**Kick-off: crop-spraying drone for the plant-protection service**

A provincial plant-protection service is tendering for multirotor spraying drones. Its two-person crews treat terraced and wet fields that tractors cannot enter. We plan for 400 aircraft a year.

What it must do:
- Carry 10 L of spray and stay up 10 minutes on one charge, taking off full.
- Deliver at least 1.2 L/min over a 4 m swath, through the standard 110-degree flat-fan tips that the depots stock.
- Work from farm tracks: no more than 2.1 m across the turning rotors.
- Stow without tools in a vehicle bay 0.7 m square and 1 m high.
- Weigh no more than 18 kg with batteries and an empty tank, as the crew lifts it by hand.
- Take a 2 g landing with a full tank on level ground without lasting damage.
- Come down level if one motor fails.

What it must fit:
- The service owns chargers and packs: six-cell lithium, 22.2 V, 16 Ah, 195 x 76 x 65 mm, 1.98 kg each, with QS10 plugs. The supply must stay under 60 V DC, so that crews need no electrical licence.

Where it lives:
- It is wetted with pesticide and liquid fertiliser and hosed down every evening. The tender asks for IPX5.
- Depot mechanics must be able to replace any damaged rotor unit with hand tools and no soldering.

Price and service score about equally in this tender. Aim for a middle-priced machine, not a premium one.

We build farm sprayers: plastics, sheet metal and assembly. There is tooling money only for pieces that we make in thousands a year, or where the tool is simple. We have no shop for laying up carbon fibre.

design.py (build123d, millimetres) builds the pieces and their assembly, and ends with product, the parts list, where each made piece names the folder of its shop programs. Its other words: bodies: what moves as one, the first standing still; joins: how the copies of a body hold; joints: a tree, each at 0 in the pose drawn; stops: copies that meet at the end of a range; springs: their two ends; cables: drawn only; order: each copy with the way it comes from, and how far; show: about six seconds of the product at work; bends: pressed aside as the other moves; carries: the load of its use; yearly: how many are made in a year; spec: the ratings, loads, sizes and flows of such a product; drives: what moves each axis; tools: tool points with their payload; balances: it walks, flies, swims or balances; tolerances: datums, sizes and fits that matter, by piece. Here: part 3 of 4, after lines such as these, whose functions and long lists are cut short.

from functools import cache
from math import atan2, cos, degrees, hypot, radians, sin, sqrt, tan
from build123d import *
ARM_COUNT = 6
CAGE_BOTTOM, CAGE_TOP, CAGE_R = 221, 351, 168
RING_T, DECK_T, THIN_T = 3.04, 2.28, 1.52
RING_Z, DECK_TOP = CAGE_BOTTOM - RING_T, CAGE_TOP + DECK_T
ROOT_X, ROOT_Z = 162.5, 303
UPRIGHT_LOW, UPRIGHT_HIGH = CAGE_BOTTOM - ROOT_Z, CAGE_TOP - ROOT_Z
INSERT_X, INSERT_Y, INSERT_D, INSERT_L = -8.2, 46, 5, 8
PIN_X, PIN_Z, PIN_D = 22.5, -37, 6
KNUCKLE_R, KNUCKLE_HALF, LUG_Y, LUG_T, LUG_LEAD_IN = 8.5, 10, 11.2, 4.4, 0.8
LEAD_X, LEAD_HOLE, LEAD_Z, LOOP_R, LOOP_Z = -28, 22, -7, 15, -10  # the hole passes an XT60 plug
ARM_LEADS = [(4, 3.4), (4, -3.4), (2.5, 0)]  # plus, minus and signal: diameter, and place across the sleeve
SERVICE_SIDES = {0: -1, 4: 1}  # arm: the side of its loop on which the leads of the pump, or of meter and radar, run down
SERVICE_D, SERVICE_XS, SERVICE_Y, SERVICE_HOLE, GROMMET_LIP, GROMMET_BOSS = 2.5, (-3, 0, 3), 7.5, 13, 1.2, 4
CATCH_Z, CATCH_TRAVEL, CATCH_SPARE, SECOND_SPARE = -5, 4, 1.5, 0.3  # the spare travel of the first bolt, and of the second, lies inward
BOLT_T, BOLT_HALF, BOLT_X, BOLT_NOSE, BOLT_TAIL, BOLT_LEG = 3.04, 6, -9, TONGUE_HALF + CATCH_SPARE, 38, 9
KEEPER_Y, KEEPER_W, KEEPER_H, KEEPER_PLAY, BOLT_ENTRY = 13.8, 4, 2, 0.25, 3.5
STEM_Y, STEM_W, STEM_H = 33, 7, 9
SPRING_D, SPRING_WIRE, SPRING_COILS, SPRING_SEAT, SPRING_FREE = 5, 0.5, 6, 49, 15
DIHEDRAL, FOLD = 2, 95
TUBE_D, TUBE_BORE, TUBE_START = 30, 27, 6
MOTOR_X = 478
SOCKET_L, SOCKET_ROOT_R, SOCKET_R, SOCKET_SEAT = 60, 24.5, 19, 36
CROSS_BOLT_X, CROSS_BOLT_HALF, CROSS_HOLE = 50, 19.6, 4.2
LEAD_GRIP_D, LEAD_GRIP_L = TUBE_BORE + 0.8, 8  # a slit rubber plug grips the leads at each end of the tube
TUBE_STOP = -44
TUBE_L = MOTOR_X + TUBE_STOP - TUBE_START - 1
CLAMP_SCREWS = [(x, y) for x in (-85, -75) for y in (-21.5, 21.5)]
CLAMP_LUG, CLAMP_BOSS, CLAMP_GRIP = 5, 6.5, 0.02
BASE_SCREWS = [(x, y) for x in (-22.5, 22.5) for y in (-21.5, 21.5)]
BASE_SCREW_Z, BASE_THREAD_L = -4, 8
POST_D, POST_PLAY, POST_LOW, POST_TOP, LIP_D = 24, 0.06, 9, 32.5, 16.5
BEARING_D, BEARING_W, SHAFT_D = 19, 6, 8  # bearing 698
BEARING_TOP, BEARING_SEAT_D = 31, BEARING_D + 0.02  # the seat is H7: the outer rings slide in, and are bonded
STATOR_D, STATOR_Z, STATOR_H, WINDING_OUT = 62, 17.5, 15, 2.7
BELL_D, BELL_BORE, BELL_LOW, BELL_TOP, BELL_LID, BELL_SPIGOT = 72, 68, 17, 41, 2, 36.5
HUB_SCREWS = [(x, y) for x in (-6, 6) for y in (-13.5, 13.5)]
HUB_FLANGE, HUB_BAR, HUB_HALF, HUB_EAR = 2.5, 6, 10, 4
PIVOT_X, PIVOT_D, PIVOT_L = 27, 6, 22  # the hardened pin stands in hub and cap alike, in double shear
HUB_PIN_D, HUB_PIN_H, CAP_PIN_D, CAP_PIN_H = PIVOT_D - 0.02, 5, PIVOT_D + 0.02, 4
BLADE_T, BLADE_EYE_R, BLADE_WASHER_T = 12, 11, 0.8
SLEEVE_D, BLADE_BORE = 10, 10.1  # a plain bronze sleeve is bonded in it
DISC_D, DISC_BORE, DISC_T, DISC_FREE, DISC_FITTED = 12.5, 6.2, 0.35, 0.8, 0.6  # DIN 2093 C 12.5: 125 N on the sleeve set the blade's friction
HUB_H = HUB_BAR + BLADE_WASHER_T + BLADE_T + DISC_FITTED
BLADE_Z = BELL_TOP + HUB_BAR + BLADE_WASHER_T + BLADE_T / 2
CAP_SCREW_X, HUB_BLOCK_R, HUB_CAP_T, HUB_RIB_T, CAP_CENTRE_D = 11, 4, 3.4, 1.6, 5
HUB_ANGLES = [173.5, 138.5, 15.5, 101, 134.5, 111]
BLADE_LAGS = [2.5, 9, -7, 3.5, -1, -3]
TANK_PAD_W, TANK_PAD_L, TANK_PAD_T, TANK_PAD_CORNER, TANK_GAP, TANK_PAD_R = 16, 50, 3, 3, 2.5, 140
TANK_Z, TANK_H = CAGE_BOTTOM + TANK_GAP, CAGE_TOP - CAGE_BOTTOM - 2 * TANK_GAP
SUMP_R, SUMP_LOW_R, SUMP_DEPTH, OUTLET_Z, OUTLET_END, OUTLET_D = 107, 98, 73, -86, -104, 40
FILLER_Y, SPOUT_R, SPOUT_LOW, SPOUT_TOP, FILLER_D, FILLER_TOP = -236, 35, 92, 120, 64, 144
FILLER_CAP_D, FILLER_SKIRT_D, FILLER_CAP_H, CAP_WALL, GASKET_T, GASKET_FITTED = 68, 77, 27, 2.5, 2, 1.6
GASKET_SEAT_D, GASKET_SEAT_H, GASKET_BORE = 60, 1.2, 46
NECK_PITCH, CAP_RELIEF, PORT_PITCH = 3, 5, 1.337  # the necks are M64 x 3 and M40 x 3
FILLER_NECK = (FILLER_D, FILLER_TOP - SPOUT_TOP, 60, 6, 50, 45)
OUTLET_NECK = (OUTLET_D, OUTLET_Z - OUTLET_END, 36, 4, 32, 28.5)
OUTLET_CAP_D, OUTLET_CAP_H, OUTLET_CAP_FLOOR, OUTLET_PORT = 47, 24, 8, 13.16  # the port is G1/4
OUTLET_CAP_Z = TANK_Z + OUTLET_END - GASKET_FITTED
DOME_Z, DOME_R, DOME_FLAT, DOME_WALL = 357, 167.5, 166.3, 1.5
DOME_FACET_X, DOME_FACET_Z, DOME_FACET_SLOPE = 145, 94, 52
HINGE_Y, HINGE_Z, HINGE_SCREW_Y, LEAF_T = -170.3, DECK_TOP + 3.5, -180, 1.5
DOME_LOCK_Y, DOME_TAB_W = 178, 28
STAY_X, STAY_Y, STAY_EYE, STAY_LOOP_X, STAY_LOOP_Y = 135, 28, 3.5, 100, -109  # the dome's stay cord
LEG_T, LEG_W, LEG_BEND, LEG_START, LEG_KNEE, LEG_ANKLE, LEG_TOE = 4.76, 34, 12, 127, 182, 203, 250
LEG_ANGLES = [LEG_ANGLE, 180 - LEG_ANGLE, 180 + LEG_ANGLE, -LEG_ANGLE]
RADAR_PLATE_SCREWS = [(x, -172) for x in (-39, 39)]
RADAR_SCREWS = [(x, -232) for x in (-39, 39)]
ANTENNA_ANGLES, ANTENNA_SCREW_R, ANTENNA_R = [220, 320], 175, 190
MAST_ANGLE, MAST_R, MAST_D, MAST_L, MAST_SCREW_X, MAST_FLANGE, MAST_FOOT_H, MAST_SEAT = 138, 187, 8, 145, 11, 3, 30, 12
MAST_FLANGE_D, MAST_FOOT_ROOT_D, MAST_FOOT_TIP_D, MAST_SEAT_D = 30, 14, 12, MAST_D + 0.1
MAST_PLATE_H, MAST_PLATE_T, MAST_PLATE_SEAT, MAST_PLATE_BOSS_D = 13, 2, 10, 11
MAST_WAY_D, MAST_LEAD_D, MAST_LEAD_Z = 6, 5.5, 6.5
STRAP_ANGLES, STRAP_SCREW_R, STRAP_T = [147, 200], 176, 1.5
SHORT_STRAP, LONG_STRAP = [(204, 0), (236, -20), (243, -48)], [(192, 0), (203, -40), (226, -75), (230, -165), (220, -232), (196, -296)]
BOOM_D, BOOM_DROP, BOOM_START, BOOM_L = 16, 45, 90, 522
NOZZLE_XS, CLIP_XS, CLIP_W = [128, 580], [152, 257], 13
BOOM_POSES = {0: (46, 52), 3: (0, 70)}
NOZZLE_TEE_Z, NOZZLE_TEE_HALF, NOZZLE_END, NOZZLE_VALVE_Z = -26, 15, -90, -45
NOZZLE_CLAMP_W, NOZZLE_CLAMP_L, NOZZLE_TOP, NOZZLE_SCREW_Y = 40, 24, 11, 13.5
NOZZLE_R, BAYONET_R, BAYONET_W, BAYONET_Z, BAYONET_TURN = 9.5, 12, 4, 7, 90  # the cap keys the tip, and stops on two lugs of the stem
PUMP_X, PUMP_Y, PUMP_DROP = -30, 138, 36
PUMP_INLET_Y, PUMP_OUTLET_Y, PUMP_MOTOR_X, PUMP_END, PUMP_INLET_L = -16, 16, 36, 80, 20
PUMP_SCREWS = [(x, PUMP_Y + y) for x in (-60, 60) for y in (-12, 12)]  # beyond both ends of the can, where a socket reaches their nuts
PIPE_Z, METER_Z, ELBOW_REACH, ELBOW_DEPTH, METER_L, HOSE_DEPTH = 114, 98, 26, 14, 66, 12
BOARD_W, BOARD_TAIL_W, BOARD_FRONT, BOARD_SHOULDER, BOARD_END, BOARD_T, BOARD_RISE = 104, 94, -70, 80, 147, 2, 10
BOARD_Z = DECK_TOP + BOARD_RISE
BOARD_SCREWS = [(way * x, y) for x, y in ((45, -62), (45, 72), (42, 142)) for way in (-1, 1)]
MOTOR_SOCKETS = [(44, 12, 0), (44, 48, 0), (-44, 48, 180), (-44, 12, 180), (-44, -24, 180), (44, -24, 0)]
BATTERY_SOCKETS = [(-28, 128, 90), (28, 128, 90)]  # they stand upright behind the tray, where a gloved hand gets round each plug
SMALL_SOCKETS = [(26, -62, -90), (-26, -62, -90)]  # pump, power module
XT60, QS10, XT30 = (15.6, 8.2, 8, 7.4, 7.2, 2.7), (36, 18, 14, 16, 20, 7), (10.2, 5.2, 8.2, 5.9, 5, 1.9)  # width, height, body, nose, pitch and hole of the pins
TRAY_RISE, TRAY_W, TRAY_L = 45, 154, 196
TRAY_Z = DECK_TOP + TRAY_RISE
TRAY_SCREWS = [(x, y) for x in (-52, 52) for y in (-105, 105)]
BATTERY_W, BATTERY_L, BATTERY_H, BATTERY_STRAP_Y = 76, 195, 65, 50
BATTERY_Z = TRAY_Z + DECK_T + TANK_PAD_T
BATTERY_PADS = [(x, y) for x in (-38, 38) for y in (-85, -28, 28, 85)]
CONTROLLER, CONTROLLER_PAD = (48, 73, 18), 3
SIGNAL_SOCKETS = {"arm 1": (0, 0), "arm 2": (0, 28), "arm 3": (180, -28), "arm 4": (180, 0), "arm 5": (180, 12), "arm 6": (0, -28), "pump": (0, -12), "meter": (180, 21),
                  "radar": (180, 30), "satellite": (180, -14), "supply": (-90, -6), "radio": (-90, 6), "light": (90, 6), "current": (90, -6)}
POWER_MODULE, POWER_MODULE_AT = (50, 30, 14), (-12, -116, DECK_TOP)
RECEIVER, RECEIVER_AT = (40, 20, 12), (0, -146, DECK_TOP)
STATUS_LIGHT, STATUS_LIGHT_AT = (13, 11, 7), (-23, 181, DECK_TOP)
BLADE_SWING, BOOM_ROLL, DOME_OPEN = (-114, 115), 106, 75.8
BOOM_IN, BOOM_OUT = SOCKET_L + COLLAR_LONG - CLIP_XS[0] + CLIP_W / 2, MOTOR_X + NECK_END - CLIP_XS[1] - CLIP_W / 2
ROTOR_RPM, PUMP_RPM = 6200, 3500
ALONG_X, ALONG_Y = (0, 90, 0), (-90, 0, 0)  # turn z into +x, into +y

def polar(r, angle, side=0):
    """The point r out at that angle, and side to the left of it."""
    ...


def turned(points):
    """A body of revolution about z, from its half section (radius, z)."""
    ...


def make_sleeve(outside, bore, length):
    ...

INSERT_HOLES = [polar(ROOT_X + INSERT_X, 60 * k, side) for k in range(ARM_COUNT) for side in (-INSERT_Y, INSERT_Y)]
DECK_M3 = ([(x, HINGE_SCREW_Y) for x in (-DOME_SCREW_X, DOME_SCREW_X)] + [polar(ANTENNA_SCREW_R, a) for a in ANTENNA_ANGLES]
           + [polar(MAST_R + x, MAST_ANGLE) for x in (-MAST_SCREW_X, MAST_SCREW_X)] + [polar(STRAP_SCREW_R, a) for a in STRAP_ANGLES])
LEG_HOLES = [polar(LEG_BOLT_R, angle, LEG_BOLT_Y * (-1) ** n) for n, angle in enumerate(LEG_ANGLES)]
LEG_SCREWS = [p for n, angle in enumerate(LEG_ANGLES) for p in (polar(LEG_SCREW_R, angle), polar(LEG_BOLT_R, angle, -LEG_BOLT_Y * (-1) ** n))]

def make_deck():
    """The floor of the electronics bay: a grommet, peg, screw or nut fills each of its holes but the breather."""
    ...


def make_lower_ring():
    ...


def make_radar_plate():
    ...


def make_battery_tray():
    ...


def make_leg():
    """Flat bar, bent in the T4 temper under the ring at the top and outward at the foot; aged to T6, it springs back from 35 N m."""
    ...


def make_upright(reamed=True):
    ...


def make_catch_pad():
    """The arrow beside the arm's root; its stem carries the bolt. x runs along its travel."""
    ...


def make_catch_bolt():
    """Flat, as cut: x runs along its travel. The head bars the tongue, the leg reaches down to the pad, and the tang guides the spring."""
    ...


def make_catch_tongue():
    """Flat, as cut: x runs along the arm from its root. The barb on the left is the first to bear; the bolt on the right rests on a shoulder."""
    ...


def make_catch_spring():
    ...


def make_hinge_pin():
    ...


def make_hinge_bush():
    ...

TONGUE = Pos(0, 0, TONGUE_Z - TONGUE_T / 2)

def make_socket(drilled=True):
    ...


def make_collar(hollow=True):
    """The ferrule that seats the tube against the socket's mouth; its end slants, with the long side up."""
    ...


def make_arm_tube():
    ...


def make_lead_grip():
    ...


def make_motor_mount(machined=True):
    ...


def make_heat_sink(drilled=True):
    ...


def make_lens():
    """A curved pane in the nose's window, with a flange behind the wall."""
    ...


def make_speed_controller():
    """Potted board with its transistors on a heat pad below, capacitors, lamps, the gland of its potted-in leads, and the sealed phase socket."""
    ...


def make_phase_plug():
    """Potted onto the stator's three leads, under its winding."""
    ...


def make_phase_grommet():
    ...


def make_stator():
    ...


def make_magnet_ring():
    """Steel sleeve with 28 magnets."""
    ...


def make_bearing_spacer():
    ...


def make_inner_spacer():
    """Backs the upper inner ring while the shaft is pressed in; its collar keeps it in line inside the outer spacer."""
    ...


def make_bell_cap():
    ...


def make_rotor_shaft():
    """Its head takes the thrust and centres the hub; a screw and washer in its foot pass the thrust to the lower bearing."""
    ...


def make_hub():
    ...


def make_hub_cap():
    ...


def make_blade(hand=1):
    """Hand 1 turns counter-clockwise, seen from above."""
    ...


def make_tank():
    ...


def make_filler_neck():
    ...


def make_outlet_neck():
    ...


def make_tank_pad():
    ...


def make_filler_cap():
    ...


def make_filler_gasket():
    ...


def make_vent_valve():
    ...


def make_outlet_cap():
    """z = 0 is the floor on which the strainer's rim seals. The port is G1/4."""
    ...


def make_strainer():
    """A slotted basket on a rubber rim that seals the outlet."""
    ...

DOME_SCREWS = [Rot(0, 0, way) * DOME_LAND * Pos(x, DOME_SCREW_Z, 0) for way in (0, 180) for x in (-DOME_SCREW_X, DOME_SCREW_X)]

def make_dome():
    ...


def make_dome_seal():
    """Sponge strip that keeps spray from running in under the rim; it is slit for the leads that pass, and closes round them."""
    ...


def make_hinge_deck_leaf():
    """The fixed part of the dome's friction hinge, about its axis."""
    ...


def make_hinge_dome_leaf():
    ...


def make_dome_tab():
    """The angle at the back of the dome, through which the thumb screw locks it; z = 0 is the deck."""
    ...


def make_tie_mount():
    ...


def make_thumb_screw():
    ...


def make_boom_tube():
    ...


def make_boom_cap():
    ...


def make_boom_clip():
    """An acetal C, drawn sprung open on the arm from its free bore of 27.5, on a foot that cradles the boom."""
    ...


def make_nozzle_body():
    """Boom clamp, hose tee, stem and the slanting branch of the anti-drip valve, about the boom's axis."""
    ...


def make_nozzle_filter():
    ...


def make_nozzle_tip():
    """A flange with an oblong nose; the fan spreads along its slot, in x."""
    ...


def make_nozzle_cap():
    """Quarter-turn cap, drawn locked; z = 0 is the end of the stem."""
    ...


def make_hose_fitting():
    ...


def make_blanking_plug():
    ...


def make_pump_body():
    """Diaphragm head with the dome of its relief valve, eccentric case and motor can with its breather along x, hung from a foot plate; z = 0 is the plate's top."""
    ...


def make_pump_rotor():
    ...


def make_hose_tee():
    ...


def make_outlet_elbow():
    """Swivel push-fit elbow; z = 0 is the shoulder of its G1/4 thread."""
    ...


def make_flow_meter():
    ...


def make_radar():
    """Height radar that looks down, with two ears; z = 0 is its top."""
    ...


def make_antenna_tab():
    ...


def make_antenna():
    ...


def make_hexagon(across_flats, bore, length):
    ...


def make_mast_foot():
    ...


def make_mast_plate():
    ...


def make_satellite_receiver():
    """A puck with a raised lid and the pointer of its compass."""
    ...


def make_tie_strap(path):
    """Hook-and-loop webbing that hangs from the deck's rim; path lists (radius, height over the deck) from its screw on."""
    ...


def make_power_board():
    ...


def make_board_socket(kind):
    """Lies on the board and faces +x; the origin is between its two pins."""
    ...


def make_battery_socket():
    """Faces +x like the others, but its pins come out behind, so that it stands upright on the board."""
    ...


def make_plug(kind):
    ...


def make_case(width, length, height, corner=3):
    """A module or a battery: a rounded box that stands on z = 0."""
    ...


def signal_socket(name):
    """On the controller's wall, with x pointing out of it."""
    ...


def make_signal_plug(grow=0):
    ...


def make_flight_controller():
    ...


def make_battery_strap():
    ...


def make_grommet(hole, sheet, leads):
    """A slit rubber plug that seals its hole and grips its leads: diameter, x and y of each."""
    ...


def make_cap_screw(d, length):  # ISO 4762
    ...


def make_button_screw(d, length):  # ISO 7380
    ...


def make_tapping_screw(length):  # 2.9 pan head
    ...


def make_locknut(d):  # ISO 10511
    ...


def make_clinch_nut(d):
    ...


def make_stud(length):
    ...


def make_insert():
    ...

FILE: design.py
def make_e_clip():  # DIN 6799 5
    with BuildPart() as part:
        with BuildSketch():
            Circle(5.5)
            Circle(2.5, mode=Mode.SUBTRACT)
            Rectangle(6, 4.1, align=(Align.MIN, Align.CENTER), mode=Mode.SUBTRACT)
        extrude(amount=0.7)
    return part.part


def make_disc_spring():  # at its free height
    return turned([(DISC_BORE / 2, 0), (DISC_D / 2, DISC_FREE - DISC_T), (DISC_D / 2, DISC_FREE), (DISC_BORE / 2, DISC_T)])


def make_pivot_pin():  # ISO 8734
    r = PIVOT_D / 2
    return turned([(0, 0), (r - 0.6, 0), (r, 0.6), (r, PIVOT_L - 0.6), (r - 0.6, PIVOT_L), (0, PIVOT_L)])


# ================================================================ Places
FLIP = Rot(180, 0, 0)
ROOTS = [Rot(0, 0, 60 * k) * Pos(ROOT_X, 0, ROOT_Z) for k in range(ARM_COUNT)]
ARMS = [root * Rot(0, -DIHEDRAL, 0) for root in ROOTS]
MOTORS = [arm * Pos(MOTOR_X, 0, 0) for arm in ARMS]
HUBS = [motor * Rot(0, 0, angle - 60 * k) for k, (motor, angle) in enumerate(zip(MOTORS, HUB_ANGLES))]
PIVOTS = [hub * Rot(0, 0, 180 * j) * Pos(PIVOT_X, 0, BLADE_Z) for hub in HUBS for j in (0, 1)]
BLADES = [pivot * Rot(0, 0, BLADE_LAGS[n // 2] * (1 - 2 * (n % 2))) for n, pivot in enumerate(PIVOTS)]
CATCHES = [root * Pos(0, 0, CATCH_Z) * Plane.YZ.location * Rot(0, 0, way) for root in ROOTS for way in (0, 180)]  # x along the travel, z outward
HINGES = [root * Pos(PIN_X, 0, PIN_Z) * Rot(*ALONG_Y) for root in ROOTS]  # z along the pin
BEARINGS = [motor * Pos(0, 0, z) for motor in MOTORS for z in (BEARING_TOP - BEARING_W, POST_LOW)]
BOOM_ARMS = [ARMS[k] * Pos(slid, 0, 0) * Rot(rolled, 0, 0) for k, (slid, rolled) in BOOM_POSES.items()]
BOOMS = [at * Pos(0, 0, -BOOM_DROP) for at in BOOM_ARMS]
NOZZLES = [boom * Pos(x, 0, 0) for boom in BOOMS for x in NOZZLE_XS]
PORTS = [[nozzle * Pos(way * NOZZLE_TEE_HALF, 0, NOZZLE_TEE_Z) * Rot(0, way * 90, 0) for way in (-1, 1)] for nozzle in NOZZLES]
HOSE_PORTS = [PORTS[0][0], PORTS[0][1], PORTS[1][0], PORTS[2][0], PORTS[2][1], PORTS[3][0]]
LEGS = [Rot(0, 0, angle) for angle in LEG_ANGLES]
FREE_HOLES = [p for p in INSERT_HOLES if all(hypot(p[0] - x, p[1] - y) > 1 for x, y in LEG_HOLES)]
MAST = Rot(0, 0, MAST_ANGLE) * Pos(MAST_R, 0, DECK_TOP)
MAST_TOP = MAST_SEAT + MAST_L - MAST_PLATE_SEAT
FILLER = Pos(0, FILLER_Y, TANK_Z + FILLER_TOP + GASKET_FITTED)
DOME = Pos(0, 0, DOME_Z)
BOARD_TOP = BOARD_Z + BOARD_T
MOTOR_PLUGS, SMALL_PLUGS = ([Pos(x, y, BOARD_TOP) * Rot(0, 0, way) for x, y, way in sockets] for sockets in (MOTOR_SOCKETS, SMALL_SOCKETS))
BATTERY_PLUGS = [Pos(x, y, BOARD_TOP) * Rot(0, 0, way) * Rot(0, -90, 0) * Pos(0, 0, -QS10[1] / 2) for x, y, way in BATTERY_SOCKETS]
SIGNAL_PLUGS = {name: Pos(0, 0, BOARD_TOP + CONTROLLER_PAD) * signal_socket(name) for name in SIGNAL_SOCKETS}
GROMMETS = [root * Pos(LEAD_X, 0, UPRIGHT_HIGH) for root in ROOTS]
SUCTION = Rot(0, 0, -90)  # elbow and flow meter point to +x
SEAL_LEADS = [(MAST_ANGLE, -30, 2.2), (ANTENNA_ANGLES[0], -12, 1.2), (ANTENNA_ANGLES[1], 12, 1.2), (90, -STATUS_LIGHT_AT[0], 2)]
STAY_MOUNTS = [Pos(STAY_X, STAY_Y, DECK_TOP), DOME * Pos(DOME_FACET_X, 0, DOME_FACET_Z) * Rot(0, DOME_FACET_SLOPE, 0) * Pos(0, 0, -DOME_WALL) * FLIP]


def copies(piece, places):
    return [at * piece for at in places]


def at_height(points, z, turn=Location()):
    return [Pos(x, y, z) * turn for x, y in points]


def on_each(frames, places):
    return [frame * at for frame in frames for at in places]


if __name__ == "__main__":
    pad, collar, m3x6, m3x8, m4x10, nut3, nut4 = make_catch_pad(), make_collar(), make_button_screw(3, 6), make_button_screw(3, 8), make_button_screw(4, 10), make_locknut(3), make_locknut(4)
    arm_leads = [(d, 0, y) for d, y in ARM_LEADS]
    collars = [arm * Pos(SOCKET_L, 0, 0) * Rot(*ALONG_X) for arm in ARMS]
    assembly = Compound(children=[
        Pos(0, 0, RING_Z) * make_lower_ring(),  # Lower ring-1
        Pos(0, 0, CAGE_TOP) * make_deck(),  # Deck-1
        *copies(make_leg(), LEGS),  # Leg
        *copies(make_stud(15), at_height(LEG_SCREWS, CAGE_BOTTOM, FLIP)),  # Leg stud
        *copies(nut4, at_height(LEG_SCREWS, RING_Z - LEG_T, FLIP)),  # Leg nut
        *copies(make_cap_screw(4, 16), at_height(LEG_HOLES, RING_Z - LEG_T, FLIP)),  # Leg bolt
        *copies(make_upright(), ROOTS),  # Upright
        *copies(make_insert(), on_each(ROOTS, [Pos(INSERT_X, y, z) * turn for z, turn in ((UPRIGHT_LOW, FLIP), (UPRIGHT_HIGH, Location())) for y in (-INSERT_Y, INSERT_Y)])),  # Insert
        *copies(m4x10, at_height(FREE_HOLES, RING_Z, FLIP)),  # Ring screw
        *copies(m4x10, at_height(INSERT_HOLES, DECK_TOP)),  # Deck screw
        *copies(make_grommet(LEAD_HOLE, DECK_T, arm_leads), [at for k, at in enumerate(GROMMETS) if k not in SERVICE_SIDES]),  # Grommet
        *copies(make_grommet(LEAD_HOLE, DECK_T, arm_leads + [(SERVICE_D, x, SERVICE_Y) for x in SERVICE_XS]), [GROMMETS[k] * Rot(0, 0, 90 - 90 * side) for k, side in SERVICE_SIDES.items()]),  # Service grommet
        *copies(make_grommet(SERVICE_HOLE, RING_T, [(SERVICE_D, x, 0) for x in SERVICE_XS]), [ROOTS[k] * Pos(LEAD_X, side * SERVICE_Y, UPRIGHT_LOW) * FLIP for k, side in SERVICE_SIDES.items()]),  # Ring grommet
        *copies(make_clinch_nut(3), at_height(DECK_M3, CAGE_TOP, FLIP)),  # Rim nut
        Pos(0, DOME_LOCK_Y, CAGE_TOP) * FLIP * make_clinch_nut(4),  # Thumb screw nut-1
        *copies(pad, [at for n, at in enumerate(CATCHES) if n % 4 < 2]),  # Blue pad
        *copies(pad, [at for n, at in enumerate(CATCHES) if n % 4 >= 2]),  # Orange pad
        *copies(make_catch_bolt(), [at * (Pos(0, 0, BOLT_X - BOLT_T), Pos(0, 0, BOLT_X) * FLIP)[n % 2] for n, at in enumerate(CATCHES)]),  # Catch bolt
        *copies(make_tapping_screw(9.5), on_each(CATCHES, [Pos(STEM_Y, 0, BOLT_X - BOLT_T) * FLIP])),  # Catch screw
        *copies(make_catch_spring(), on_each(CATCHES, [Pos(BOLT_TAIL, 0, BOLT_X - BOLT_T / 2) * Rot(*ALONG_X)])),  # Catch spring
        *copies(make_hinge_pin(), on_each(HINGES, [Pos(0, 0, -LUG_Y - LUG_T - 0.1)])),  # Hinge pin
        *copies(make_e_clip(), on_each(HINGES, [Pos(0, 0, LUG_Y + LUG_T + 0.25)])),  # E-clip
        *copies(make_hinge_bush(), on_each(HINGES, [turn * Pos(0, 0, KNUCKLE_HALF) for turn in (Location(), FLIP)])),  # Hinge bush
        *copies(make_socket(), ARMS),  # Socket
        *copies(make_catch_tongue(), on_each(ARMS, [TONGUE])),  # Catch tongue
        *copies(collar, collars[0::2]),  # Blue collar
        *copies(collar, collars[1::2]),  # Orange collar
        *copies(make_arm_tube(), on_each(ARMS, [Pos(TUBE_START, 0, 0) * Rot(*ALONG_X)])),  # Arm tube
        *copies(make_lead_grip(), on_each(ARMS, [Pos(x, 0, 0) for x in (TUBE_START + LEAD_GRIP_L, MOTOR_X + TUBE_STOP)])),  # Lead grip
        *copies(make_button_screw(4, 45), on_each(ARMS, [Pos(CROSS_BOLT_X, CROSS_BOLT_HALF, 0) * Rot(*ALONG_Y)])),  # Cross bolt
        *copies(nut4, on_each(ARMS, [Pos(CROSS_BOLT_X, -CROSS_BOLT_HALF, 0) * Rot(90, 0, 0)])),  # Cross nut
        *copies(make_motor_mount(), MOTORS),  # Motor mount
        *copies(make_heat_sink(), MOTORS),  # Heat sink
        *copies(make_lens(), MOTORS),  # Lens
        *copies(make_speed_controller(), MOTORS),  # Speed controller
        *copies(make_cap_screw(3, 10), on_each(MOTORS, at_height(CLAMP_SCREWS, CLAMP_LUG))),  # Clamp screw
        *copies(make_cap_screw(3, 10), on_each(MOTORS, at_height(BASE_SCREWS, BASE_SCREW_Z, FLIP))),  # Base screw
        *copies(make_stator(), on_each(MOTORS, [Pos(0, 0, STATOR_Z)])),  # Stator
        *copies(make_phase_plug(), MOTORS),  # Phase plug
        *copies(make_phase_grommet(), MOTORS),  # Phase grommet
        *copies(make_sleeve(BEARING_D, 11.6, BEARING_W), BEARINGS),  # Bearing outer ring
        *copies(make_sleeve(11.5, SHAFT_D, BEARING_W), BEARINGS),  # Bearing inner ring
        *copies(make_bearing_spacer(), on_each(MOTORS, [Pos(0, 0, POST_LOW + BEARING_W)])),  # Bearing spacer
        *copies(make_inner_spacer(), on_each(MOTORS, [Pos(0, 0, POST_LOW + BEARING_W)])),  # Inner spacer
        *copies(make_bell_cap(), HUBS),  # Bell cap
        *copies(make_magnet_ring(), on_each(HUBS, [Pos(0, 0, BELL_LOW)])),  # Magnet ring
        *copies(make_rotor_shaft(), HUBS),  # Rotor shaft
        *copies(make_sleeve(11, 4.3, 1), on_each(HUBS, [Pos(0, 0, POST_LOW - 1)])),  # Shaft washer
        *copies(make_button_screw(4, 8), on_each(HUBS, [Pos(0, 0, POST_LOW - 1) * FLIP])),  # Shaft screw
        *copies(make_hub(), on_each(HUBS, [Pos(0, 0, BELL_TOP)])),  # Hub
        *copies(m3x6, on_each(HUBS, at_height(HUB_SCREWS, BELL_TOP + HUB_FLANGE))),  # Hub screw
        *copies(make_pivot_pin(), on_each(PIVOTS, [Pos(0, 0, BELL_TOP + HUB_BAR - HUB_PIN_H - BLADE_Z)])),  # Pivot pin
        *copies(make_sleeve(15, 6.2, BLADE_WASHER_T), on_each(PIVOTS, [Pos(0, 0, -BLADE_T / 2 - BLADE_WASHER_T)])),  # Blade washer
        *copies(make_sleeve(SLEEVE_D, PIVOT_D + 0.05, BLADE_T), on_each(BLADES, [Pos(0, 0, -BLADE_T / 2)])),  # Blade sleeve
        *copies(make_disc_spring(), on_each(PIVOTS, [Pos(0, 0, BLADE_T / 2)])),  # Blade spring
        *copies(make_blade(-1), [at for n, at in enumerate(BLADES) if n % 4 < 2]),  # Clockwise blade
        *copies(make_blade(1), [at for n, at in enumerate(BLADES) if n % 4 >= 2]),  # Counter-clockwise blade
        *copies(make_hub_cap(), on_each(HUBS, [Pos(0, 0, BELL_TOP + HUB_H)])),  # Hub cap
        *copies(make_button_screw(4, 16), on_each(HUBS, [Pos(x, 0, BELL_TOP + HUB_H + HUB_CAP_T + HUB_RIB_T) for x in (-CAP_SCREW_X, CAP_SCREW_X)])),  # Hub cap screw
        Pos(0, 0, TANK_Z) * make_tank(),  # Tank-1
        Pos(0, FILLER_Y, TANK_Z + SPOUT_TOP) * make_filler_neck(),  # Filler neck-1
        Pos(0, 0, TANK_Z + OUTLET_Z) * FLIP * make_outlet_neck(),  # Outlet neck-1

        *copies(make_tank_pad(), [Rot(0, 0, 60 * k + 30) * Pos(TANK_PAD_R, 0, z) for z in (CAGE_BOTTOM, CAGE_TOP - TANK_PAD_T) for k in range(ARM_COUNT)]),  # Tank pad
        FILLER * make_filler_cap(),  # Filler cap-1
        FILLER * Pos(0, 0, -GASKET_T) * make_filler_gasket(),  # Filler gasket-1
        FILLER * make_vent_valve(),  # Vent valve-1
        Pos(0, 0, OUTLET_CAP_Z) * make_outlet_cap(),  # Outlet cap-1
        Pos(0, 0, OUTLET_CAP_Z) * make_strainer(),  # Strainer-1
        SUCTION * Pos(0, 0, OUTLET_CAP_Z - OUTLET_CAP_FLOOR) * make_outlet_elbow(),  # Outlet elbow-1
        SUCTION * Pos(0, ELBOW_REACH - ELBOW_DEPTH, METER_Z) * make_flow_meter(),  # Flow meter-1
        Pos(PUMP_X, PUMP_Y, RING_Z) * make_pump_body(),  # Pump body-1
        Pos(PUMP_X, PUMP_Y, RING_Z - PUMP_DROP) * make_pump_rotor(),  # Pump rotor-1
        *copies(make_stud(12), at_height(PUMP_SCREWS, CAGE_BOTTOM, FLIP)),  # Pump stud
        *copies(nut4, at_height(PUMP_SCREWS, RING_Z - 3, FLIP)),  # Pump nut
        Pos(PUMP_X, PUMP_Y + PUMP_OUTLET_Y, PIPE_Z) * make_hose_tee(),  # Hose tee-1
        *copies(make_boom_tube(), on_each(BOOMS, [Pos(BOOM_START, 0, 0)])),  # Boom tube
        *copies(make_boom_cap(), on_each(BOOMS, [Pos(BOOM_START, 0, 0) * Rot(0, 90, 0), Pos(BOOM_START + BOOM_L, 0, 0) * Rot(0, -90, 0)])),  # Boom cap
        *copies(make_boom_clip(), on_each(BOOM_ARMS, [Pos(x, 0, 0) for x in CLIP_XS])),  # Boom clip
        *copies(make_tapping_screw(25), on_each(BOOMS, [Pos(x, 0, -BOOM_D / 2) * FLIP for x in CLIP_XS])),  # Clip screw
        *copies(make_nozzle_body(), NOZZLES),  # Nozzle body
        *copies(make_button_screw(4, 20), on_each(NOZZLES, [Pos(0, NOZZLE_SCREW_Y, NOZZLE_TOP)])),  # Nozzle screw
        *copies(make_nozzle_filter(), on_each(NOZZLES, [Pos(0, 0, NOZZLE_END)])),  # Nozzle filter
        *copies(make_nozzle_tip(), on_each(NOZZLES, [Pos(0, 0, NOZZLE_END - 1.5)])),  # Nozzle tip
        *copies(make_nozzle_cap(), on_each(NOZZLES, [Pos(0, 0, NOZZLE_END)])),  # Nozzle cap
        *copies(make_hose_fitting(), HOSE_PORTS),  # Hose fitting
        *copies(make_blanking_plug(), [PORTS[1][1], PORTS[3][1]]),  # Blanking plug
        Pos(0, 0, RING_Z - DECK_T) * make_radar_plate(),  # Radar plate-1
        *copies(make_button_screw(3, 10), at_height(RADAR_PLATE_SCREWS, CAGE_BOTTOM)),  # Radar plate screw
        *copies(nut3, at_height(RADAR_PLATE_SCREWS, RING_Z - DECK_T, FLIP)),  # Radar plate nut
        Pos(0, RADAR_SCREWS[0][1], RING_Z - DECK_T) * make_radar(),  # Radar-1
        *copies(m3x8, at_height(RADAR_SCREWS, RING_Z)),  # Radar screw
        *copies(make_hexagon(5.5, 3, BOARD_RISE), at_height(BOARD_SCREWS, DECK_TOP)),  # Board standoff
        *copies(make_hexagon(5.5, 3, TRAY_RISE), at_height(TRAY_SCREWS, DECK_TOP)),  # Tray standoff
        *copies(m3x6, at_height(BOARD_SCREWS + TRAY_SCREWS, CAGE_TOP, FLIP) + at_height(BOARD_SCREWS, BOARD_TOP) + at_height(TRAY_SCREWS, TRAY_Z + DECK_T)),  # Standoff screw
        Pos(0, 0, BOARD_Z) * make_power_board(),  # Power board-1
        *copies(make_board_socket(XT60), MOTOR_PLUGS),  # Motor socket
        *copies(make_plug(XT60), MOTOR_PLUGS),  # Motor plug
        *copies(make_battery_socket(), BATTERY_PLUGS),  # Battery socket
        *copies(make_plug(QS10), BATTERY_PLUGS),  # Battery plug
        *copies(make_board_socket(XT30), SMALL_PLUGS),  # Small socket
        *copies(make_plug(XT30), SMALL_PLUGS),  # Small plug
        Pos(0, 0, BOARD_TOP) * make_case(40, 60, CONTROLLER_PAD, 1),  # Damping pad-1
        Pos(0, 0, BOARD_TOP + CONTROLLER_PAD) * make_flight_controller(),  # Flight controller-1
        *copies(make_signal_plug(), SIGNAL_PLUGS.values()),  # Signal plug
        Pos(POWER_MODULE_AT) * make_case(*POWER_MODULE),  # Power module-1
        Pos(RECEIVER_AT) * make_case(*RECEIVER),  # Radio receiver-1
        Pos(STATUS_LIGHT_AT) * make_case(*STATUS_LIGHT),  # Status light-1
        Pos(0, 0, TRAY_Z) * make_battery_tray(),  # Battery tray-1
        *copies(make_tank_pad(), at_height(BATTERY_PADS, TRAY_Z + DECK_T, Rot(0, 0, 90))),  # Battery pad
        *copies(make_case(BATTERY_W, BATTERY_L, BATTERY_H, 6), [Pos(way * (BATTERY_W / 2 + 0.2), 0, BATTERY_Z) for way in (-1, 1)]),  # Battery
        *copies(make_battery_strap(), [Pos(0, way * BATTERY_STRAP_Y, (TRAY_Z + BATTERY_Z + BATTERY_H) / 2) for way in (-1, 1)]),  # Battery strap
        *copies(make_antenna_tab(), [Rot(0, 0, angle) * Pos(0, 0, DECK_TOP) for angle in ANTENNA_ANGLES]),  # Antenna tab
        *copies(make_antenna(), at_height([polar(ANTENNA_R, angle) for angle in ANTENNA_ANGLES], DECK_TOP)),  # Antenna
        *copies(make_hexagon(8, 6.35, 2), at_height([polar(ANTENNA_R, angle) for angle in ANTENNA_ANGLES], DECK_TOP + RING_T)),  # Antenna nut
        MAST * make_mast_foot(),  # Mast foot-1
        MAST * Pos(0, -MAST_FOOT_ROOT_D / 2 - 0.5, MAST_LEAD_Z) * Rot(*ALONG_Y) * make_sleeve(MAST_LEAD_D + 0.2, 4.3, 4.3),  # Lead bush-1
        MAST * Pos(0, 0, MAST_SEAT) * make_sleeve(MAST_D, MAST_D - 2, MAST_L),  # Mast-1
        MAST * Pos(0, 0, MAST_TOP) * make_mast_plate(),  # Mast plate-1
        MAST * Pos(0, 0, MAST_TOP + MAST_PLATE_H) * Rot(0, 0, -MAST_ANGLE) * make_satellite_receiver(),  # Satellite receiver-1
        Rot(0, 0, STRAP_ANGLES[0]) * Pos(0, 0, DECK_TOP) * make_tie_strap(SHORT_STRAP),  # Short strap-1
        Rot(0, 0, STRAP_ANGLES[1]) * Pos(0, 0, DECK_TOP) * make_tie_strap(LONG_STRAP),  # Long strap-1
        *copies(m3x6, at_height(DECK_M3[:2], DECK_TOP + LEAF_T) + at_height(DECK_M3[6:], DECK_TOP + STRAP_T)),  # Rim screw
        *copies(m3x8, at_height(DECK_M3[2:4], DECK_TOP + RING_T) + at_height(DECK_M3[4:6], DECK_TOP + MAST_FLANGE)),  # Foot screw
        Pos(0, 0, DECK_TOP) * make_dome_seal(),  # Dome seal-1
        DOME * make_dome(),  # Dome-1
        Pos(0, HINGE_Y, HINGE_Z) * make_hinge_deck_leaf(),  # Deck leaf-1
        Pos(0, HINGE_Y, HINGE_Z) * make_hinge_dome_leaf(),  # Dome leaf-1
        Pos(0, 0, DECK_TOP) * make_dome_tab(),  # Dome tab-1
        *copies(m3x8, [DOME * at * Pos(0, 0, t) for at, t in zip(DOME_SCREWS, (LEAF_T, LEAF_T, THIN_T, THIN_T))]),  # Dome screw
        *copies(make_sleeve(7, 3.2, 0.5), [DOME * at * Pos(0, 0, -DOME_WALL) * FLIP for at in DOME_SCREWS]),  # Dome washer
        *copies(nut3, [DOME * at * Pos(0, 0, -DOME_WALL - 0.5) * FLIP for at in DOME_SCREWS]),  # Dome nut
        *copies(make_tie_mount(), STAY_MOUNTS),  # Tie mount
        Pos(0, DOME_LOCK_Y, DECK_TOP + THIN_T) * make_thumb_screw(),  # Thumb screw-1
    ])


# ================================================================ The product
BLACK, ANODISED, POWDER, CARBON, STAINLESS = "#1c1d1f plastic", "#1d1e20 anodised", "#1d1e20 paint", "#18191b plastic", "stainless steel"
BLUE, ORANGE, WHITE, NATURAL = "#1f62c8 plastic", "#d2552e plastic", "#e8eaee plastic", "#d5d9d8 plastic"


def made(folder, material, finish, **more):
    return {"folder": folder, "material": material, "finish": finish, **more}


def bought(name, finish, material, grams, **more):
    return {"bought": name, "finish": finish, "material": material, "grams": grams, **more}


def standard(name, finish=STAINLESS):
    return {"bought": name, "finish": finish}


def thread(male, d, pitch, start, end):
    return {"male": male, "d": d, "pitch": pitch, "from": list(start), "to": list(end)}


def tapped(d, points, z0, z1):
    return [thread(False, d, {3: 0.5, 4: 0.7}[d], (x, y, z0), (x, y, z1)) for x, y in points]


AL, SHEET_AL, NYLON = "aluminium 6061-T6", "aluminium 5052-H32", "PA6-GF30"
pieces = {
    "Lower ring": made("lower_ring", AL, ANODISED),
    "Deck": made("deck", AL, ANODISED),
    "Leg": made("leg", AL, ANODISED),
    "Radar plate": made("radar_plate", AL, ANODISED),
    "Battery tray": made("battery_tray", AL, ANODISED),
    "Antenna tab": made("antenna_tab", AL, ANODISED),
    "Dome tab": made("dome_tab", SHEET_AL, ANODISED),
    "Upright": made("upright", NYLON, BLACK),
    "Blue pad": made("catch_pad", "PA6", BLUE),
    "Orange pad": made("catch_pad", "PA6", ORANGE),
    "Catch bolt": made("catch_bolt", "stainless steel 304", STAINLESS),
    "Catch tongue": made("catch_tongue", "stainless steel 304", STAINLESS),
    "Catch spring": made("catch_spring", "stainless steel 304", STAINLESS),
    "Hinge pin": made("hinge_pin", "stainless steel 303", STAINLESS),
    "Socket": made("socket", NYLON, BLACK),
    "Blue collar": made("collar", "ASA", BLUE),
    "Orange collar": made("collar", "ASA", ORANGE),
    "Motor mount": made("motor_mount", "aluminium A380", POWDER),
    "Heat sink": made("heat_sink", "aluminium A380", POWDER),
    "Lens": made("lens", "PC", "clear"),
    "Bearing spacer": made("bearing_spacer", AL, "aluminium"),
    "Inner spacer": made("inner_spacer", AL, "aluminium"),
    "Bell cap": made("bell_cap", AL, ANODISED),
    "Rotor shaft": made("rotor_shaft", "stainless steel 303", STAINLESS),
    "Hub": made("hub", AL, ANODISED),
    "Hub cap": made("hub_cap", AL, ANODISED),
    "Clockwise blade": made("clockwise_blade", NYLON, "#2b2e35 plastic"),
    "Counter-clockwise blade": made("counter_clockwise_blade", NYLON, "#2b2e35 plastic"),
    "Tank": made("tank", "HDPE", NATURAL),
    **{f"{name} neck": made(f"{name.lower()}_neck", "HDPE", NATURAL, threads=[thread(True, d, NECK_PITCH, (0, 0, height), (0, 0, relief))])
       for name, (d, height, _, relief, *_) in (("Filler", FILLER_NECK), ("Outlet", OUTLET_NECK))},
    "Tank pad": made("tank_pad", "rubber EPDM", "black rubber"),
    "Battery pad": made("tank_pad", "rubber EPDM", "black rubber"),
    "Filler cap": made("filler_cap", "PP", WHITE, threads=[thread(False, FILLER_D, NECK_PITCH, (0, 0, -GASKET_SEAT_H - CAP_RELIEF), (0, 0, CAP_WALL - FILLER_CAP_H + 4))]),
    "Filler gasket": made("filler_gasket", "rubber FKM", "black rubber"),
    "Outlet cap": made("outlet_cap", "acetal (POM)", WHITE, threads=[thread(False, OUTLET_D, NECK_PITCH, (0, 0, CAP_RELIEF), (0, 0, OUTLET_CAP_H - OUTLET_CAP_FLOOR)), thread(False, OUTLET_PORT, PORT_PITCH, (0, 0, -OUTLET_CAP_FLOOR), (0, 0, 0))]),
    "Dome": made("dome", "ASA", "#0b8492 paint"),
    "Mast foot": made("mast_foot", AL, ANODISED),
    "Mast plate": made("mast_plate", AL, ANODISED),
    "Power board": made("power_board", "FR4", "#15171a plastic"),
    "Arm tube": bought(f"ground carbon fibre tube 30 x 27 x {TUBE_L}, drilled at both ends and notched at one", CARBON, "carbon fibre", 89),
    "Boom tube": bought(f"carbon fibre tube 16 x 14 x {BOOM_L}, cross-drilled", CARBON, "carbon fibre", 39),
    "Mast": bought(f"carbon fibre tube 8 x 6 x {MAST_L}", CARBON, "carbon fibre", 5),
    "Stator": bought("frameless outer-rotor brushless motor 6215, 180 rpm/V, 44.4 V 2500 W", "copper", "steel", 215),
    "Magnet ring": bought("frameless outer-rotor brushless motor 6215, 180 rpm/V, 44.4 V 2500 W", POWDER, "steel", 118),
    "Speed controller": bought("potted field-oriented speed controller with lamps, potted-in leads and sealed phase socket, IP67, 12S 61 V, 25 A continuous, 80 A peak", "#14532d plastic", "FR4", 52),
    "Phase plug": bought("sealed three-pole motor plug for 12 AWG leads, 40 A, 80 A peak", "#e2b417 plastic", "PA6", 5),
    "Phase grommet": bought("oblong rubber grommet 23 x 11 for 2.5 wall", "black rubber", "rubber EPDM", 0.6),
    "Bearing outer ring": standard("BEARING 698"),
    "Bearing inner ring": standard("BEARING 698"),
    "Hinge bush": bought("flanged polymer plain bush 6 x 8 x 8", "#3a3a3a plastic", "acetal (POM)", 0.3),
    "Blade washer": bought("PTFE thrust washer 6.2 x 15 x 0.8", BLACK, "PTFE", 0.25),
    "Blade sleeve": bought("sintered bronze sleeve ISO 2795, 6 x 10 x 12", "brass", "sintered bronze", 4),
    "Blade spring": bought("disc spring DIN 2093 C 12.5 x 6.2 x 0.35", STAINLESS, "stainless steel 304", 0.25, flexible=True),
    "Shaft washer": bought("washer 4.3 x 11 x 1", STAINLESS, "stainless steel 304", 0.6),
    "Grommet": bought("slit three-hole cable grommet 22 for 2.3 sheet", "black rubber", "rubber EPDM", 3.5),
    "Service grommet": bought("slit six-hole cable grommet 22 for 2.3 sheet", "black rubber", "rubber EPDM", 3.5),
    "Ring grommet": bought("slit three-hole cable grommet 13 for 3 sheet", "black rubber", "rubber EPDM", 1.5),
    "Lead grip": bought("slit three-hole rubber insert 27.8 x 8", "black rubber", "rubber EPDM", 5),
    "Tie mount": bought("bonded nylon tie mount 20 x 20", WHITE, "PA6", 1),
    "Lead bush": bought("rubber cable bush 5.5 x 4.3", "black rubber", "rubber EPDM", 0.1),
    "Vent valve": bought("umbrella vent valve 12", "#e4e4e4 plastic", "silicone", 0.2),
    "Strainer": bought("tank outlet strainer 50 mesh with rubber rim 40", "#2d5fb0 plastic", "rubber FKM", 7),
    "Outlet elbow": bought("push-fit swivel elbow G1/4 x 12, with sealing ring", BLACK, "acetal (POM)", 24, threads=[thread(True, OUTLET_PORT, PORT_PITCH, (0, 0, 0), (0, 0, OUTLET_CAP_FLOOR - 1))]),
    "Flow meter": bought("Hall pulse flow meter 0.2 to 6 L/min, 5 V", WHITE, "acetal (POM)", 32),
    "Pump body": bought("brushless motor with diaphragm pump head, bypass relief valve set to 4.5 bar and driver, 44.4 V 60 W, 5 L/min, 5 bar", BLACK, "PA6-GF30", 270),
    "Pump rotor": bought("brushless motor with diaphragm pump head, bypass relief valve set to 4.5 bar and driver, 44.4 V 60 W, 5 L/min, 5 bar", "steel", "steel", 110),
    "Hose tee": bought("push-fit reducing tee 6 x 8 x 6", BLACK, "acetal (POM)", 12),
    "Boom cap": bought("PVC tube end cap 16", BLACK, "PVC", 1.5),
    "Boom clip": bought("acetal spring clip for 30 tube, with standoff foot", WHITE, "acetal (POM)", 7),
    "Nozzle body": bought("clamp-on nozzle body 16 with diaphragm anti-drip valve and bayonet", BLACK, "PP", 42, threads=tapped(4, [(0, NOZZLE_SCREW_Y)], -0.5, -NOZZLE_TOP) + [
        thread(False, 8, 1, (-NOZZLE_TEE_HALF, 0, NOZZLE_TEE_Z), (NOZZLE_TEE_HALF, 0, NOZZLE_TEE_Z))]),
    "Nozzle filter": bought("nozzle filter 100 mesh with gasket", "#3c8f4a plastic", "PP", 1.5),
    "Nozzle tip": bought("flat fan spray tip 110-01, 0.38 L/min at 2.76 bar", "#e4572a plastic", "acetal (POM)", 2),
    "Nozzle cap": bought("quarter-turn nozzle cap for flat fan tips", "#169a68 plastic", "PP", 7),
    "Hose fitting": bought("push-in hose fitting M8x1 x 6, with sealing ring", "nickel", "brass C360", 8, threads=[thread(True, 8, 1, (0, 0, 0), (0, 0, -7))]),
    "Blanking plug": bought("blanking plug M8x1, with sealing ring", BLACK, "PP", 1, threads=[thread(True, 8, 1, (0, 0, 0), (0, 0, -7))]),
    "Radar": bought("terrain radar 24 GHz, 12 V 2 W, CAN", BLACK, "PC", 70, threads=tapped(3, [(x, 0) for x, _ in RADAR_SCREWS], 0, -7)),
    "Board standoff": bought("hexagon standoff M3 x 10", "brass", "brass C360", 1.6, threads=tapped(3, [(0, 0)], 0, BOARD_RISE)),
    "Tray standoff": bought("hexagon standoff M3 x 45", "#b0201c paint", AL, 2.4, threads=tapped(3, [(0, 0)], 0, TRAY_RISE)),
    "Motor socket": bought("XT60PW board socket 60 A", "#e2b417 plastic", "PA6", 4),
    "Motor plug": bought("XT60 plug 60 A", "#e2b417 plastic", "PA6", 4),
    "Battery socket": bought("QS10 board socket 180 A, 400 A peak", BLACK, "PA6", 30),
    "Battery plug": bought("QS10-S anti-spark plug 180 A, 400 A peak", BLACK, "PA6", 32),
    "Small socket": bought("XT30PW board socket 30 A", "#e2b417 plastic", "PA6", 1.5),
    "Small plug": bought("XT30 plug 30 A", "#e2b417 plastic", "PA6", 1.5),
    "Signal plug": bought("keyed signal plug, 1.25 pitch", WHITE, "PA6", 0.2),
    "Damping pad": bought("self-adhesive damping pad 40 x 60 x 3", "#555555 plastic", "foam", 2),
    "Flight controller": bought("agricultural flight controller with gyros, accelerometers and barometer, 5 V 3 W", "#2a2b2e paint", AL, 87),
    "Power module": bought("power module, 12 to 60 V in, 5 V 3 A out", BLACK, "ABS", 41),
    "Radio receiver": bought("radio receiver 2.4 GHz, 12 channels, 5 V 0.7 W", BLACK, "ABS", 14),
    "Status light": bought("LED status light 5 V 0.5 W", "clear", "PC", 3),
    "Battery": bought("lithium polymer battery 6S 22.2 V 16 Ah 25C, with protection board and thermistor", "#33363c plastic", "PVC", 1980),
    "Battery strap": bought("hook-and-loop battery strap 20 x 520", "#a3221c plastic", "fabric", 9),
    "Antenna": bought("rod antenna 2.4 GHz with SMA bulkhead", BLACK, "ABS", 9, threads=[thread(True, 6.35, 0.706, (0, 0, 0), (0, 0, 6))]),
    "Antenna nut": bought("SMA nut 1/4-36", "brass", "brass C360", 0.5, threads=[thread(False, 6.35, 0.706, (0, 0, 0), (0, 0, 2))]),
    "Satellite receiver": bought("satellite receiver with compass, 5 V 0.5 W", WHITE, "ABS", 45),
    "Short strap": bought("hook-and-loop tie strap 20 x 95", "#1b1b1c plastic", "fabric", 2),
    "Long strap": bought("hook-and-loop tie strap 20 x 330", "#1b1b1c plastic", "fabric", 6),
    "Dome seal": bought("self-adhesive EPDM sponge strip 4 x 5", "black rubber", "foam", 6),
    "Deck leaf": bought("friction hinge 32, 0.6 N m", POWDER, "stainless steel 304", 9),
    "Dome leaf": bought("friction hinge 32, 0.6 N m", POWDER, "stainless steel 304", 12),
    "Thumb screw": bought("knurled thumb screw M4 x 6 with locking patch", STAINLESS, "stainless steel 303", 6, threads=[thread(True, 4, 0.7, (0, 0, 0), (0, 0, -6))]),
    "Insert": standard("INSERT M4x8", "brass"),
    "E-clip": standard("DIN6799 5"),
    "Pivot pin": bought("hardened stainless dowel pin ISO 8734 C1, 6 m6 x 22", STAINLESS, "stainless steel 420", 4.8),
    "Dome washer": standard("ISO7089 M3"),
    "Leg stud": standard("STUD M4x15"),
    "Pump stud": standard("STUD M4x12"),
    "Rim nut": standard("CLINCH M3"),
    "Thumb screw nut": standard("CLINCH M4"),
    "Leg bolt": standard("ISO4762 M4x16"),
    "Catch screw": standard("TAPPING 2.9x9.5"),
    **{name: {**standard(size, "brass"), "material": "stainless steel 304"} for name, size in {
        "Clip screw": "TAPPING 2.9x25", "Hub screw": "ISO7380 M3x6", "Rim screw": "ISO7380 M3x6", "Foot screw": "ISO7380 M3x8", "Dome screw": "ISO7380 M3x8"}.items()},
    **{name: standard("ISO4762 M3x10") for name in ("Clamp screw", "Base screw")},
    **{name: standard("ISO10511 M4") for name in ("Leg nut", "Cross nut", "Pump nut")},
    **{name: standard("ISO10511 M3") for name in ("Radar plate nut", "Dome nut")},
    **{name: standard(f"ISO7380 {size}") for name, size in {
        "Ring screw": "M4x10", "Deck screw": "M4x10", "Cross bolt": "M4x45", "Shaft screw": "M4x8", "Hub cap screw": "M4x16",
        "Nozzle screw": "M4x20", "Radar plate screw": "M3x10", "Radar screw": "M3x8", "Standoff screw": "M3x6"}.items()},
}


def names(piece, k=0, each=1):
    """The copies of a piece that belong to unit k, when each unit has so many."""
    return [f"{piece}-{k * each + n + 1}" for n in range(each)]


def one(piece, k=0):
    return f"{piece}-{k + 1}"


def spot(frame, *point):
    return [round(v, 3) for v in (frame * Pos(*point)).position]


def heading(frame, *way):
    return [round(v, 6) for v in ((frame * Pos(*way)).position - frame.position).normalized()]


def put(what, frame=None, way=None, travel=30, **more):
    step = {"put": [what] if isinstance(what, str) else what, **more}
    return {**step, "from": heading(frame, *way), "travel": travel} if way else step


def group(name, *steps):
    return {"group": name, "steps": list(steps)}


HERE = Location()
UP, DOWN, OUT, IN, LEFT, RIGHT = (0, 0, 1), (0, 0, -1), (1, 0, 0), (-1, 0, 0), (0, 1, 0), (0, -1, 0)
bodies, joins, joints, stops, springs, drives, arm_groups, upright_groups = {"frame": []}, [], [], [], [], [], [], []

for k, (root, arm, motor) in enumerate(zip(ROOTS, ARMS, MOTORS)):
    n, colour, hand = k + 1, ("Blue", "Orange")[k % 2], ("Clockwise blade", "Counter-clockwise blade")[k % 2]
    upright, socket, tube, mount, sink, cap, shaft, hub = (one(p, k) for p in ("Upright", "Socket", "Arm tube", "Motor mount", "Heat sink", "Bell cap", "Rotor shaft", "Hub"))
    collar, pads, blades = one(f"{colour} collar", k // 2), names(f"{colour} pad", k // 2, 2), names(hand, k // 2, 2)
    bushes, bolts, outers, inners, pins = (names(p, k, 2) for p in ("Hinge bush", "Catch bolt", "Bearing outer ring", "Bearing inner ring", "Pivot pin"))
    inserts, washers, discs, grips = names("Insert", k, 4), names("Blade washer", k, 2), names("Blade spring", k, 2), names("Lead grip", k, 2)
    tongue, stator, phase_plug, phase_grommet = (one(p, k) for p in ("Catch tongue", "Stator", "Phase plug", "Phase grommet"))
    bodies[f"arm {n}"] = [socket, tongue, tube, collar, mount, sink, stator, phase_plug, phase_grommet, *bushes, *outers, *grips, *names("Clamp screw", k, 4), *names("Base screw", k, 4),
                          *(one(p, k) for p in ("Cross bolt", "Cross nut", "Lens", "Speed controller", "Bearing spacer"))]
    bodies[f"rotor {n}"] = [cap, shaft, hub, *inners, *pins, *washers, *discs, *names("Hub screw", k, 4), *names("Hub cap screw", k, 2),
                            *(one(p, k) for p in ("Magnet ring", "Inner spacer", "Shaft washer", "Shaft screw", "Hub cap"))]
    # Mount and heat sink clamp the tube between them by their screws, and meet on a bead of silicone.
    # Knurled inserts are set with heat; the magnet ring gets retaining compound besides its press
    joins += [*([c, upright, "press"] for c in inserts), *([c, socket, "press"] for c in bushes), [socket, tongue, "overmould"], [tube, socket, "glue"], [collar, tube, "glue"],
              [one("Lens", k), sink, "glue"], [one("Speed controller", k), sink, "glue"], [stator, mount, "glue"], [phase_plug, stator, "glue"], [phase_grommet, mount, "snap"],
              *([c, mount, "glue"] for c in outers), *([c, shaft, "press"] for c in inners), [shaft, cap, "press"], [one("Magnet ring", k), cap, "press"],
              *([c, hub, "press"] for c in pins), [one("E-clip", k), one("Hinge pin", k), "snap"], *([c, tube, "press"] for c in grips),
              [one("Tank pad", k), "Lower ring-1", "glue"], [one("Tank pad", k + ARM_COUNT), "Deck-1", "glue"]]
    released = {f"catch {n} {side}": CATCH_TRAVEL for side in ("left", "right")}
    if k in BOOM_POSES:  # the boom is rolled aside before its arm folds
        released[f"boom {n}.turn"] = (90 if k == 0 else -90) - BOOM_POSES[k][1]
    joints += [{"name": f"fold {n}", "type": "hinge", "on": "frame", "moves": f"arm {n}", "at": spot(root, PIN_X, 0, PIN_Z), "axis": heading(root, *LEFT), "range": [0, FOLD],
                "after": released, "holds_by": [bolts[0], tongue], "lifted": True},
               {"name": f"rotor {n}", "type": "hinge", "on": f"arm {n}", "moves": f"rotor {n}", "at": spot(motor, 0, 0, BEARING_TOP), "axis": heading(motor, *(DOWN, UP)[k % 2])}]
    stops += [{"joint": f"fold {n}", "at": angle, "between": [socket, upright]} for angle in (0, FOLD)]
    drives.append({"joint": f"rotor {n}", "by": [stator, one("Magnet ring", k)], "rated": 1.3, "peak": 3.4, "speed": 6 * ROTOR_RPM, "brake": False})
    catch_steps = []
    for j, side in enumerate(("left", "right")):
        catch, at, blade, lag = f"catch {n} {side}", CATCHES[2 * k + j], f"blade {n}{'ab'[j]}", BLADE_LAGS[k] * (1 - 2 * j)
        spring, screw_copy = one("Catch spring", 2 * k + j), one("Catch screw", 2 * k + j)
        swing = BLADE_SWING if k % 2 else (-BLADE_SWING[1], -BLADE_SWING[0])
        bodies[catch], bodies[blade] = [pads[j], bolts[j], screw_copy], [blades[j], one("Blade sleeve", 2 * k + j)]
        joins.append([*bodies[blade][::-1], "glue"])
        joints += [{"name": catch, "type": "slide", "on": "frame", "moves": catch, "at": spot(at, STEM_Y, 0, 0), "axis": heading(at, *OUT), "range": [0, CATCH_TRAVEL]},
                   {"name": blade, "type": "hinge", "on": f"rotor {n}", "moves": blade, "at": spot(PIVOTS[2 * k + j], 0, 0, 0), "axis": heading(motor, *UP),
                    "range": [end - lag for end in swing], "holds_by": [discs[j], one("Blade sleeve", 2 * k + j)]}]
        stops += [{"joint": catch, "at": 0, "between": [bolts[j], tongue]}, {"joint": catch, "at": CATCH_TRAVEL, "between": [pads[j], upright]}]
        springs.append({"copy": spring, "from": [catch, spot(at, BOLT_TAIL, 0, BOLT_X - BOLT_T / 2)], "to": ["frame", spot(at, SPRING_SEAT, 0, BOLT_X - BOLT_T / 2)]})
        catch_steps += [put(pads[j], root, OUT, 15), group(catch, put(bolts[j]), put(spring, at, OUT, 12)),
                        put("@" + catch, path=[[BOLT_ENTRY * v for v in heading(at, *IN)], [15 * v for v in heading(root, *IN)]]), put(screw_copy, root, IN, 15)]
    upright_groups.append(group(f"upright {n}", put(upright), put(inserts[:2], root, DOWN, 12), put(inserts[2:], root, UP, 12), *catch_steps))
    boom_steps = [put(f"@boom {n}", arm, OUT, 320)] if k in BOOM_POSES else []
    arm_groups.append(group(
        f"arm {n}", put(tongue), put(socket, arm, OUT, 50), put(bushes[0], root, LEFT, 12), put(bushes[1], root, RIGHT, 12), put(tube, arm, OUT, 60), put(collar, arm, OUT, 390),
        put(one("Cross bolt", k), arm, LEFT, 50), put(one("Cross nut", k), arm, RIGHT, 12), *boom_steps,
        group(f"tub {n}", put(sink), put(one("Lens", k), motor, UP, 15), put(one("Speed controller", k), motor, UP, 20), put(grips[1], motor, UP, 20)),
        put(f"@tub {n}", arm, OUT, 55), put(grips[0], arm, IN, 40),
        group(f"power unit {n}", put(mount), put([outers[0], inners[0]], motor, DOWN, 35), put(one("Inner spacer", k), motor, DOWN, 30), put(one("Bearing spacer", k), motor, DOWN, 30),
              put([outers[1], inners[1]], motor, DOWN, 20), put(phase_grommet, motor, UP, 10),
              group(f"stator {n}", put(stator), put(phase_plug, motor, DOWN, 10)), put(f"@stator {n}", motor, UP, 25),
              group(f"bell {n}", put(cap), put(shaft, motor, UP, 35), put(one("Magnet ring", k), motor, DOWN, 35)),
              put(f"@bell {n}", motor, UP, 35),  # the press's anvil backs the lower inner ring, so that no force passes the balls
              put(one("Shaft washer", k), motor, DOWN, 15), put(one("Shaft screw", k), motor, DOWN, 20)),  # this screw carries no drive
        put(f"@power unit {n}", arm, UP, 25), put(names("Base screw", k, 4), motor, DOWN, 30), put(names("Clamp screw", k, 4), motor, UP, 15),
        group(f"hub {n}", put(hub), put(pins, motor, UP, 20)), put(f"@hub {n}", motor, UP, 10), put(names("Hub screw", k, 4), motor, UP, 25)))

boom_groups = []
for b, (k, (slid, rolled)) in enumerate(BOOM_POSES.items()):
    boom, at, tube = f"boom {k + 1}", BOOMS[b], one("Boom tube", b)
    nozzles, clips, caps, fittings = names("Nozzle body", b, 2), names("Boom clip", b, 2), names("Boom cap", b, 2), names("Hose fitting", b, 3)
    bodies[boom] = [tube, *nozzles, *clips, *caps, *fittings, one("Blanking plug", b), *(c for p in ("Clip screw", "Nozzle screw", "Nozzle filter", "Nozzle tip", "Nozzle cap") for c in names(p, b, 2))]
    joins += [[c, tube, "press"] for c in caps] + [[c, tube, "clamp"] for c in nozzles]
    joints.append({"name": boom, "type": "turn-slide", "on": f"arm {k + 1}", "moves": boom, "at": spot(BOOM_ARMS[b], CLIP_XS[0], 0, 0), "axis": heading(ARMS[k], *OUT),
                   "range": {"slide": [BOOM_IN - slid, BOOM_OUT - slid], "turn": [-BOOM_ROLL - rolled, BOOM_ROLL - rolled]}, "holds_by": [clips[0], one("Arm tube", k)]})
    tip_steps = []
    for n in (2 * b, 2 * b + 1):
        tip_steps += [group(f"tip {n + 1}", put(one("Nozzle cap", n)), put(one("Nozzle tip", n), at, UP, 30)),
                      put(f"@tip {n + 1}", at, DOWN, 15, turn={"at": spot(NOZZLES[n], 0, 0, 0), "axis": heading(at, *DOWN), "angle": BAYONET_TURN})]
    boom_groups.append(group(
        boom, put(tube), put(nozzles[0], at, IN, 60), put(nozzles[1], at, OUT, 60), put(names("Nozzle screw", b, 2), at, UP, 25), put(caps[0], at, IN, 20), put(caps[1], at, OUT, 20),
        put(names("Nozzle filter", b, 2), at, DOWN, 30), *tip_steps, put(clips, at, UP, 10), put(names("Clip screw", b, 2), at, DOWN, 45),
        put([fittings[0], fittings[2]], at, IN, 10), put([fittings[1], one("Blanking plug", b)], at, OUT, 10)))

bodies.update({"dome": ["Dome-1", "Dome leaf-1", "Dome tab-1", "Tie mount-2", *names("Dome screw", 0, 4), *names("Dome washer", 0, 4), *names("Dome nut", 0, 4)], "thumb screw": ["Thumb screw-1"],
               "filler cap": ["Filler cap-1", "Filler gasket-1", "Vent valve-1"], "pump rotor": ["Pump rotor-1"]})
joints += [
    {"name": "dome lock", "type": "screw", "on": "frame", "moves": "thumb screw", "at": [0, DOME_LOCK_Y, DECK_TOP], "axis": UP, "pitch": 0.7, "range": [0, 3600], "comes_out": True},
    {"name": "dome", "type": "hinge", "on": "frame", "moves": "dome", "at": [0, HINGE_Y, HINGE_Z], "axis": OUT, "range": [0, DOME_OPEN], "after": {"dome lock": 3600}, "holds_by": ["Deck leaf-1", "Dome leaf-1"]},
    {"name": "filler cap", "type": "screw", "on": "frame", "moves": "filler cap", "at": spot(FILLER, 0, 0, 0), "axis": UP, "pitch": NECK_PITCH, "range": [0, 2520], "comes_out": True},
    {"name": "pump", "type": "hinge", "on": "frame", "moves": "pump rotor", "at": [PUMP_X + PUMP_MOTOR_X, PUMP_Y, RING_Z - PUMP_DROP], "axis": OUT}]
stops.append({"joint": "dome", "at": DOME_OPEN, "between": ["Dome-1", "Filler cap-1"]})  # the stay cord comes taut 5 degrees before, and takes a hand's push
drives.append({"joint": "pump", "by": ["Pump body-1", "Pump rotor-1"], "rated": 0.15, "peak": 0.3, "speed": 6 * PUMP_RPM, "brake": False})
for kind, count in (("Motor", 6), ("Battery", 2), ("Small", 2)):  # plugs hold by their sprung contacts, and come off by hand
    joins += [pair for n in range(count) for pair in ([one(f"{kind} socket", n), "Power board-1", "solder"], [one(f"{kind} plug", n), one(f"{kind} socket", n), "press"])]
joins += [[c, "Lower ring-1", "press"] for c in names("Leg stud", 0, 8) + names("Pump stud", 0, 4)] + [[c, "Lower ring-1", "snap"] for c in names("Ring grommet", 0, 2)]
grommets, signal_plugs = names("Grommet", 0, 4) + names("Service grommet", 0, 2), names("Signal plug", 0, len(SIGNAL_PLUGS))
joins += [[c, "Deck-1", "snap"] for c in grommets] + [[c, "Flight controller-1", "press"] for c in signal_plugs]
joins += [[c, "Deck-1", "press"] for c in names("Rim nut", 0, 8) + ["Thumb screw nut-1"]] + [["Tie mount-1", "Deck-1", "glue"], ["Tie mount-2", "Dome-1", "glue"]]
joins += [["Flow meter-1", "Outlet elbow-1", "press"], ["Hose tee-1", "Pump body-1", "press"]]  # push-fit sockets with collet and O-ring
